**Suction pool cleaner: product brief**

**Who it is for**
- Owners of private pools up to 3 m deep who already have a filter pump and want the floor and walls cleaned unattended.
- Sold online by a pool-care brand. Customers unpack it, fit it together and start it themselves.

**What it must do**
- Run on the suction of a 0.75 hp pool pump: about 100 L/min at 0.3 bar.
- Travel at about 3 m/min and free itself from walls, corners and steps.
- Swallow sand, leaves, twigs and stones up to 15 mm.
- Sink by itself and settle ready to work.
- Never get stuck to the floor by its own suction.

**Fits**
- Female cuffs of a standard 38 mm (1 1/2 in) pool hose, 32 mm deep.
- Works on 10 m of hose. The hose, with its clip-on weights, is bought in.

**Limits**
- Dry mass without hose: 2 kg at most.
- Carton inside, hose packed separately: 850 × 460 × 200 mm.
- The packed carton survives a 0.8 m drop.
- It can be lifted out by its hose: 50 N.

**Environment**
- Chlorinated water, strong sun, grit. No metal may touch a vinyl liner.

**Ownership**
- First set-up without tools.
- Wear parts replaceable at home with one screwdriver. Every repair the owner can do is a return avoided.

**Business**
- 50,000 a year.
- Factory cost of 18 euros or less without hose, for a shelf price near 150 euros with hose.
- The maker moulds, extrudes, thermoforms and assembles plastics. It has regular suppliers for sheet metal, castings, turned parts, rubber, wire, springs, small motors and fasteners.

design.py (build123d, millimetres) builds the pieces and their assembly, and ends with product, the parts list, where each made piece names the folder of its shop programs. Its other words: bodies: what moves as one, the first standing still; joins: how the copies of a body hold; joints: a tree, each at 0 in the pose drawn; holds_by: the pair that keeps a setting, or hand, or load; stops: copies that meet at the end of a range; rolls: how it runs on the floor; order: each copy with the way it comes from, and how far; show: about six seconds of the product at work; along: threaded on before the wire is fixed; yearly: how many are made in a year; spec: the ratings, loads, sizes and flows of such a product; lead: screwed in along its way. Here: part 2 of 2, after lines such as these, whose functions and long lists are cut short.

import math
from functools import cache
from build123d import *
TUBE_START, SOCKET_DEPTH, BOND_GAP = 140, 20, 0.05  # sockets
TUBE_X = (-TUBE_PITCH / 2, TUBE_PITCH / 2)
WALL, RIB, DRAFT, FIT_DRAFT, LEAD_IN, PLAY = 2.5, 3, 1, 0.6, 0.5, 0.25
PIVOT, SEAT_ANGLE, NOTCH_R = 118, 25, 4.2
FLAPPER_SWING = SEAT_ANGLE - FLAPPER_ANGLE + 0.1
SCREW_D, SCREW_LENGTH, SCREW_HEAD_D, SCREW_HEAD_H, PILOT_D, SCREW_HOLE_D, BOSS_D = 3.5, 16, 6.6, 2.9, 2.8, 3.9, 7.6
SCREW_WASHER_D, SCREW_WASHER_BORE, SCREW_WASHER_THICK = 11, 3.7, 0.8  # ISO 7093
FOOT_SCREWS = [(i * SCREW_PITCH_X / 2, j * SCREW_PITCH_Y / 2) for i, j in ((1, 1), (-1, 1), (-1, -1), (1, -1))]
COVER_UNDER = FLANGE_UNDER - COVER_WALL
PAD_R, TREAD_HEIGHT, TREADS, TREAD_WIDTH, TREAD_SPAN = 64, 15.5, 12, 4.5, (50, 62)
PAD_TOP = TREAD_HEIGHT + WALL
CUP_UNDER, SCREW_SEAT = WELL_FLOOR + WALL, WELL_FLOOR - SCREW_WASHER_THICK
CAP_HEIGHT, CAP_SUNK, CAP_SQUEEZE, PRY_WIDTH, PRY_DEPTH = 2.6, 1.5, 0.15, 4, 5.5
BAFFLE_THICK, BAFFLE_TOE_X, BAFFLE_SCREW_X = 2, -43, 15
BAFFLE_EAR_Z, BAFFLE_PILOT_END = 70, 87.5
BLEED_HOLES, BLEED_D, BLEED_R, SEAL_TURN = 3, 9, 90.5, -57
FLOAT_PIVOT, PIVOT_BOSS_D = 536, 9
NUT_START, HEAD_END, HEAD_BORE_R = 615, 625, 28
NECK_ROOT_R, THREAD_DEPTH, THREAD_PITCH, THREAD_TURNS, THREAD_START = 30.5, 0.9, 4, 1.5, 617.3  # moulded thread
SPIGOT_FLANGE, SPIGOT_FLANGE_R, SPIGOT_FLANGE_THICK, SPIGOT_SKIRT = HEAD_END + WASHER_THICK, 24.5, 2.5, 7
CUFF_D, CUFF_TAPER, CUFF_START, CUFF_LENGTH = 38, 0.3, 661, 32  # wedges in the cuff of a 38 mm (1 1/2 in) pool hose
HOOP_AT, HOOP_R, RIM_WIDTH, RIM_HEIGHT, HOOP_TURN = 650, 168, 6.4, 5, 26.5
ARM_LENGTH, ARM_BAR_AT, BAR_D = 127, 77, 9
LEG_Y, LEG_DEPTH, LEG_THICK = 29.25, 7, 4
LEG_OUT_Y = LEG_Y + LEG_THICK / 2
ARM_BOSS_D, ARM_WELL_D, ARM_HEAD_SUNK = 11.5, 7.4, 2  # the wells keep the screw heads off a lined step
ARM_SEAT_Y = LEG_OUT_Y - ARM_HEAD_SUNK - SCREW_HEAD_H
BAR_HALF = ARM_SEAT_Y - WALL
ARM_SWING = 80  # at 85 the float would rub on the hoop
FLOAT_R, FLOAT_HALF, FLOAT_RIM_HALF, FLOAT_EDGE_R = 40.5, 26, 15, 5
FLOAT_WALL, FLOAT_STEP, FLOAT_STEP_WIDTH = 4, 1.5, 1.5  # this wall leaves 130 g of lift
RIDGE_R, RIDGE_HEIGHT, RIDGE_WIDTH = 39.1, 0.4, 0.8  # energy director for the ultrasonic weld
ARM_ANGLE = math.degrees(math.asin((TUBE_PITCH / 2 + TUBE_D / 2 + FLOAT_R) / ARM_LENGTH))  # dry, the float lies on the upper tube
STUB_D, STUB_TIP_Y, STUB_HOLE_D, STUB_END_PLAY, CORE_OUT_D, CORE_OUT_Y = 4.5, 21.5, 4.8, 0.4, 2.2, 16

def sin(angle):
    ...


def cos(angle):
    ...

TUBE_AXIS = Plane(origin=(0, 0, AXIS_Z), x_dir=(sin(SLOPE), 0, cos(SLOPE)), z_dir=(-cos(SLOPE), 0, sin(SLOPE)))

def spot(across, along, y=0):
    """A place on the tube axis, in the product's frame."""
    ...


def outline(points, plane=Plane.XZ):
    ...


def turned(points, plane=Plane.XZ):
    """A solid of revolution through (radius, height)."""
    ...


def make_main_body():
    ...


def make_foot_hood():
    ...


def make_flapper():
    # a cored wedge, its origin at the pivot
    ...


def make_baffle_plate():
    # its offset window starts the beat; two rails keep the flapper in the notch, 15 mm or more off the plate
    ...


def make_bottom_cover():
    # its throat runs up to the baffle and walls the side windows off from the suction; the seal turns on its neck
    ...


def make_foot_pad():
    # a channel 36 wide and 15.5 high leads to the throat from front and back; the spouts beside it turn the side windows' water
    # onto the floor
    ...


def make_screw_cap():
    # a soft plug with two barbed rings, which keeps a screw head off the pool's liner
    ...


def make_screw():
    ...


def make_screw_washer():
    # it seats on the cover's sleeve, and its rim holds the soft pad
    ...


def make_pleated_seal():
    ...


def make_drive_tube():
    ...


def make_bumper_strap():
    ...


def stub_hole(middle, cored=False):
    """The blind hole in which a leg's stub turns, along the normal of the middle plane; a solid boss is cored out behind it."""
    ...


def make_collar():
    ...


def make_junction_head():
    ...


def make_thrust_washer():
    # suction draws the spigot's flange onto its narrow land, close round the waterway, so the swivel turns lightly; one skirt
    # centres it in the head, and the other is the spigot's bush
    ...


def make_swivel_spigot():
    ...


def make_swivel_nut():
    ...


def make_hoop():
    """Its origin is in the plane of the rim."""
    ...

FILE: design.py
def make_float_shell():
    """Half of the float, its seam on z = 0. The step on one side enters the rebate of its twin, and their two half ridges make a ring.
    It is drawn as moulded, standing on its twin: the weld melts the ridges into the seam and closes it."""
    hub_r, inside, rim = PIVOT_BOSS_D / 2, FLOAT_R - FLOAT_WALL, RIDGE_HEIGHT / 2
    step_r, floor, dome = inside + FLOAT_STEP_WIDTH, STUB_TIP_Y - STUB_END_PLAY - WALL, FLOAT_HALF - 0.4
    corner = (inside - 0.5, FLOAT_RIM_HALF + 1.1 - FLOAT_WALL)
    with BuildPart() as shell:
        with BuildSketch(Plane.XZ) as section:
            with BuildLine():
                Polyline((FLOAT_R - 0.6, FLOAT_RIM_HALF), (FLOAT_R, LEAD_IN), (FLOAT_R - 0.3, rim), (inside, rim), corner)
                RadiusArc(corner, (hub_r, dome - FLOAT_WALL), FLOAT_WALL - 108)
                Polyline((hub_r, dome - FLOAT_WALL), (hub_r - 1, floor), (0, floor), (0, FLOAT_HALF), (hub_r, FLOAT_HALF), (hub_r + 0.4, dome))
                RadiusArc((hub_r + 0.4, dome), (FLOAT_R - 0.6, FLOAT_RIM_HALF), 108)
            make_face()
            fillet([v for v in section.vertices() if v.X > FLOAT_R - 1 and v.Y > FLOAT_RIM_HALF - 1], FLOAT_EDGE_R)
            fillet([v for v in section.vertices() if abs(v.X - corner[0]) < 0.01 and v.Y > 5], 1.5)
        revolve(axis=Axis.Z)
        add(stub_hole(Plane.XY), mode=Mode.SUBTRACT)
        revolve(outline([(inside, rim), (step_r - 0.05, rim), (step_r - 0.15, -FLOAT_STEP), (inside + 0.05, -FLOAT_STEP)]), Axis.Z, 180)
        depth = FLOAT_STEP + RIDGE_HEIGHT + 0.1
        revolve(outline([(1 - inside, rim), (-step_r, rim), (0.05 - step_r, depth), (1 - inside, depth)]), Axis.Z, 180, mode=Mode.SUBTRACT)
        revolve(outline([(RIDGE_R - RIDGE_WIDTH / 2, rim), (RIDGE_R + RIDGE_WIDTH / 2, rim), (RIDGE_R + 0.05, -rim), (RIDGE_R - 0.05, -rim)]),
                Axis.Z, 180)
    return shell.part


def make_float_leg():
    """Its origin is on the pivot, in the middle plane; the float lies along X. It narrows inward from its flat outer face."""
    r, eye_r, shoulder = STUB_D / 2, PIVOT_BOSS_D / 2, FLOAT_HALF + PLAY
    boss_r, well_r, hole_r = ARM_BOSS_D / 2, ARM_WELL_D / 2, SCREW_HOLE_D / 2
    stub = [(0, STUB_TIP_Y), (r - 0.05 - LEAD_IN, STUB_TIP_Y), (r - 0.05, STUB_TIP_Y + LEAD_IN), (r, shoulder), (eye_r - 0.1, shoulder),
            (eye_r, LEG_OUT_Y), (0, LEG_OUT_Y)]
    at_bar = Plane((ARM_BAR_AT, 0, 0), (1, 0, 0), (0, 0, 1))
    with BuildPart() as leg:
        with BuildSketch(Plane.XZ.offset(-LEG_OUT_Y)):
            with Locations((ARM_LENGTH / 2, 0)):
                SlotOverall(ARM_LENGTH + LEG_DEPTH, LEG_DEPTH)
        extrude(amount=LEG_THICK, taper=DRAFT)
        add([turned(stub, Plane((x, 0, 0), (1, 0, 0), (0, 0, 1))) for x in (0, ARM_LENGTH)])
        add(turned([(0, BAR_HALF), (boss_r - 0.15, BAR_HALF), (boss_r, LEG_OUT_Y), (0, LEG_OUT_Y)], at_bar))
        add(turned([(0, BAR_HALF), (hole_r, BAR_HALF), (hole_r, ARM_SEAT_Y), (well_r, ARM_SEAT_Y), (well_r + 0.05, LEG_OUT_Y),
                    (0, LEG_OUT_Y)], at_bar), mode=Mode.SUBTRACT)
    return leg.part


def make_cross_bar():
    """A sawn length of thick extruded tube; its bore is the pilot hole for a screw at each end."""
    with BuildPart() as bar:
        with BuildSketch(Plane.XZ):
            Circle(BAR_D / 2)
            Circle(PILOT_D / 2, mode=Mode.SUBTRACT)
        extrude(amount=BAR_HALF, both=True)
    return bar.part


if __name__ == "__main__":
    axis = TUBE_AXIS.location
    arm = axis * Pos(0, 0, FLOAT_PIVOT) * Rot(0, 90 - ARM_ANGLE, 0)
    upward = Rot(180, 0, 0)
    screw, washer, cap, tube = make_screw(), make_screw_washer(), make_screw_cap(), make_drive_tube()
    shell, leg = make_float_shell(), make_float_leg()
    assembly = Compound(children=[
        axis * make_main_body(),  # Main body-1
        Location() * make_foot_hood(),  # Foot hood-1
        axis * Pos(0, 0, PIVOT) * Rot(0, FLAPPER_SWING, 0) * make_flapper(),  # Flapper-1
        Location() * make_baffle_plate(),  # Baffle plate-1
        Pos(BAFFLE_SCREW_X, 0, BAFFLE_EAR_Z - BAFFLE_THICK) * upward * screw,  # Screw-1
        Location() * make_bottom_cover(),  # Bottom cover-1
        Rot(0, 0, SEAL_TURN) * make_pleated_seal(),  # Pleated seal-1
        Location() * make_foot_pad(),  # Foot pad-1
        *[Pos(x, y, SCREW_SEAT) * washer for x, y in FOOT_SCREWS],  # Screw washer
        *[Pos(x, y, SCREW_SEAT) * upward * screw for x, y in FOOT_SCREWS],  # Screw
        *[Pos(x, y, CAP_SUNK) * cap for x, y in FOOT_SCREWS],  # Screw cap
        *[axis * Pos(x, 0, TUBE_START) * tube for x in TUBE_X],  # Drive tube
        axis * make_bumper_strap(),  # Bumper strap-1
        axis * make_collar(),  # Collar-1
        axis * make_junction_head(),  # Junction head-1
        axis * Pos(0, 0, HEAD_END) * make_thrust_washer(),  # Thrust washer-1
        axis * make_swivel_spigot(),  # Swivel spigot-1
        axis * make_swivel_nut(),  # Swivel nut-1
        axis * Pos(0, 0, HOOP_AT) * Rot(0, 0, HOOP_TURN) * make_hoop(),  # Hoop-1
        *[arm * Rot(turn, 0, 0) * leg for turn in (180, 0)],  # Float leg
        arm * Pos(ARM_BAR_AT, 0, 0) * make_cross_bar(),  # Cross bar-1
        *[arm * Pos(ARM_LENGTH, 0, 0) * Rot(turn, 0, 0) * shell for turn in (90, -90)],  # Float shell
        *[arm * Pos(ARM_BAR_AT, 0, 0) * Rot(turn, 0, 0) * Pos(0, 0, ARM_SEAT_Y) * screw for turn in (90, -90)],  # Screw
    ])

WHITE, BLUE = "#f2f3f0 plastic", "#1c1f8c plastic"
BEATS, BEAT_SECONDS, STEP = 30, 0.2, 10  # 3 m a minute
UP_TUBES, DOWN = tuple(TUBE_AXIS.z_dir), (0, 0, -1)

product = {
    "name": "Twin-tube flapper suction pool cleaner",
    "yearly": 50000,
    # all plastics are grades stabilised against sunlight and chlorine, named here by their kind
    "pieces": {
        "Main body": {"folder": "main_body", "material": "ABS", "finish": WHITE},
        "Foot hood": {"folder": "foot_hood", "material": "ABS", "finish": WHITE},
        "Flapper": {"folder": "flapper", "material": "acetal (POM)", "finish": "dark grey plastic"},
        "Baffle plate": {"folder": "baffle_plate", "material": "ABS", "finish": "black plastic"},
        "Screw": {"bought": f"TAPPING {SCREW_D}x{SCREW_LENGTH}", "material": "stainless steel 316", "finish": "stainless steel"},
        "Screw washer": {"bought": f"wide washer ISO 7093, {SCREW_WASHER_BORE} x {SCREW_WASHER_D} x {SCREW_WASHER_THICK}, captive on its screw",
                         "material": "stainless steel 316", "finish": "stainless steel", "grams": 0.5},
        "Bottom cover": {"folder": "bottom_cover", "material": "PP", "finish": "black plastic"},  # the pad's plasticiser doesn't attack PP
        "Pleated seal": {"folder": "pleated_seal", "material": "TPU", "finish": "#4050b4 plastic"},
        "Foot pad": {"folder": "foot_pad", "material": "PVC", "finish": BLUE},  # flexible PVC
        "Screw cap": {"folder": "screw_cap", "material": "TPU", "finish": BLUE},
        "Drive tube": {"folder": "drive_tube", "material": "PVC", "finish": BLUE},
        "Bumper strap": {"folder": "bumper_strap", "material": "HDPE", "finish": WHITE},
        "Collar": {"folder": "collar", "material": "ABS", "finish": WHITE},
        "Junction head": {"folder": "junction_head", "material": "ABS", "finish": BLUE},
        "Thrust washer": {"folder": "thrust_washer", "material": "HDPE", "finish": WHITE},
        "Swivel spigot": {"folder": "swivel_spigot", "material": "acetal (POM)", "finish": WHITE},
        "Swivel nut": {"folder": "swivel_nut", "material": "PP", "finish": WHITE},
        "Hoop": {"folder": "hoop", "material": "PP", "finish": "#28328f plastic"},
        "Float leg": {"folder": "float_leg", "material": "acetal (POM)", "finish": WHITE},
        "Cross bar": {"folder": "cross_bar", "material": "ABS", "finish": WHITE},
        "Float shell": {"folder": "float_shell", "material": "ABS", "finish": WHITE},
    },
    "bodies": {
        "frame": ["Main body-1"],
        "seal": ["Pleated seal-1"],
        "flapper": ["Flapper-1"],
        "arm": ["Float leg-1", "Float leg-2", "Cross bar-1", "Screw-6", "Screw-7"],
        "float": ["Float shell-1", "Float shell-2"],
        "swivel": ["Swivel spigot-1"],
        "hoop": ["Hoop-1"],
    },
    "joins": [
        # solvent cement
        ["Main body-1", "Foot hood-1", "glue"],
        *[[f"Drive tube-{k}", socket, "glue"] for k in (1, 2) for socket in ("Main body-1", "Junction head-1")],
        ["Collar-1", "Junction head-1", "glue"],
        *[["Bumper strap-1", clip, "snap"] for clip in ("Main body-1", "Collar-1")],
        ["Hoop-1", "Swivel spigot-1", "snap"],
        *[[f"Screw cap-{k}", "Foot pad-1", "press"] for k in (1, 2, 3, 4)],
        ["Swivel nut-1", "Junction head-1", "snap"],  # the detent; the thread carries the load
        ["Float shell-1", "Float shell-2", "weld"],  # ultrasonic
    ],
    # No axis has a motor. The flow moves the flapper and buoyancy the arm; floor, walls and hose turn the rest.
    "joints": [
        {"name": "seal", "type": "hinge", "on": "frame", "moves": "seal", "at": [0, 0, (PAD_TOP + COVER_UNDER) / 2], "axis": [0, 0, 1]},
        {"name": "flapper", "type": "hinge", "on": "frame", "moves": "flapper", "at": spot(0, PIVOT), "axis": [0, -1, 0],
         "range": [0, 2 * FLAPPER_SWING], "holds_by": "load"},
        {"name": "arm", "type": "hinge", "on": "frame", "moves": "arm", "at": spot(0, FLOAT_PIVOT), "axis": [0, -1, 0],
         "range": [0, ARM_SWING], "holds_by": "load"},
        {"name": "float", "type": "hinge", "on": "arm", "moves": "float", "axis": [0, -1, 0],
         "at": spot(ARM_LENGTH * sin(ARM_ANGLE), FLOAT_PIVOT - ARM_LENGTH * cos(ARM_ANGLE))},
        {"name": "swivel", "type": "hinge", "on": "frame", "moves": "swivel", "at": spot(0, SPIGOT_FLANGE), "axis": UP_TUBES},
        {"name": "hoop", "type": "hinge", "on": "swivel", "moves": "hoop", "at": spot(0, HOOP_AT), "axis": UP_TUBES},
    ],
    "stops": [
        {"joint": "flapper", "at": 0, "between": ["Flapper-1", "Main body-1"]},
        {"joint": "flapper", "at": 2 * FLAPPER_SWING, "between": ["Flapper-1", "Main body-1"]},
        {"joint": "arm", "at": 0, "between": ["Float shell-1", "Drive tube-2"]},
        {"joint": "arm", "at": ARM_SWING, "between": ["Float leg-1", "Collar-1"]},
    ],
    "order": [
        {"put": ["Foot hood-1"]},
        {"put": ["Main body-1"], "from": UP_TUBES, "travel": 30},
        {"put": ["Flapper-1"], "path": [[11, 0, -6], [36, 0, -90], [0, 0, -30]]},
        {"put": ["Baffle plate-1"], "from": DOWN, "travel": 80},
        {"put": ["Screw-1"], "from": DOWN, "travel": 80},
        {"put": ["Bottom cover-1"], "from": DOWN, "travel": 60},
        {"put": ["Pleated seal-1"], "from": DOWN, "travel": 20},  # the owner stretches it over the pad
        {"put": ["Foot pad-1"], "from": DOWN, "travel": 20},
        {"put": [f"Screw washer-{k}" for k in (1, 2, 3, 4)], "from": DOWN, "travel": 15},
        {"put": [f"Screw-{k}" for k in (2, 3, 4, 5)], "from": DOWN, "travel": 30},
        {"put": [f"Screw cap-{k}" for k in (1, 2, 3, 4)], "from": DOWN, "travel": 10},
        {"put": ["Drive tube-1", "Drive tube-2"], "from": UP_TUBES, "travel": 30},
        {"put": ["Bumper strap-1"], "from": UP_TUBES, "travel": 45},  # the owner bends it into both clips last
        {"group": "float", "steps": [{"put": ["Float shell-2"]}, {"put": ["Float shell-1"], "from": [0, -1, 0], "travel": 10}]},
        {"group": "arm", "steps": [
            {"put": ["Cross bar-1"]},
            {"put": ["Float leg-1"], "from": [0, -1, 0], "travel": 15},
            {"put": ["Screw-6"], "from": [0, -1, 0], "travel": 30},
            {"put": ["@float"], "from": [0, 1, 0], "travel": 10},
            {"put": ["Collar-1"], "from": [0, 1, 0], "travel": 10},
            {"put": ["Float leg-2"], "from": [0, 1, 0], "travel": 15},
            {"put": ["Screw-7"], "from": [0, 1, 0], "travel": 30}]},
        {"group": "head", "steps": [{"put": ["Junction head-1"]}, {"put": ["@arm"], "from": tuple(-TUBE_AXIS.z_dir), "travel": 30}]},
        {"put": ["@head"], "from": UP_TUBES, "travel": 40},
        {"put": ["Thrust washer-1"], "from": UP_TUBES, "travel": 10},
        {"put": ["Swivel spigot-1"], "from": UP_TUBES, "travel": 20},
        {"put": ["Swivel nut-1"], "path": [TUBE_AXIS.z_dir * 10, TUBE_AXIS.z_dir * 75], "lead": THREAD_PITCH, "at": spot(0, NUT_START)},
        {"put": ["Hoop-1"], "from": UP_TUBES, "travel": 70},
    ],
    # it has no wheels and doesn't roll: each beat of the flapper slides it a step along the floor, hose end first
    "rolls": {"along": [-1, 0, 0], "wheels": []},
    "show": [{"move": {"roll": STEP * beat, "flapper": 2 * FLAPPER_SWING * (beat % 2), "arm": ARM_SWING * min(beat / 10, 1),
                       "float": 4 * beat, "seal": 3 * beat, "swivel": 70 * sin(360 * beat / BEATS), "hoop": 8 * beat},
              "seconds": BEAT_SECONDS} for beat in range(1, BEATS + 1)],
    "spec": {
        "grams": 1500,
        "size": [785, 410, 612],
        # from the floor ahead of the pad to the hose, through either tube, at the suction of a 0.75 hp pump; twigs and small stones
        # pass, once the soft seal has ridden over them
        "flows": [{"of": "water", "bar": 0.3, "in": [-PAD_R - 10, 0, TREAD_HEIGHT / 2], "out": spot(0, CUFF_START + CUFF_LENGTH - 2),
                   "open": {"flapper": swing}, "bore": 15}
                  for swing in (0, 2 * FLAPPER_SWING)],
        "loads": [
            {"on": "Swivel spigot-1", "newtons": 50, "way": UP_TUBES},  # lifted out of the pool by its hose
            *[{"in": f"Drive tube-{k}", "bar": 2} for k in (1, 2)],  # water hammer
        ],
    },
}
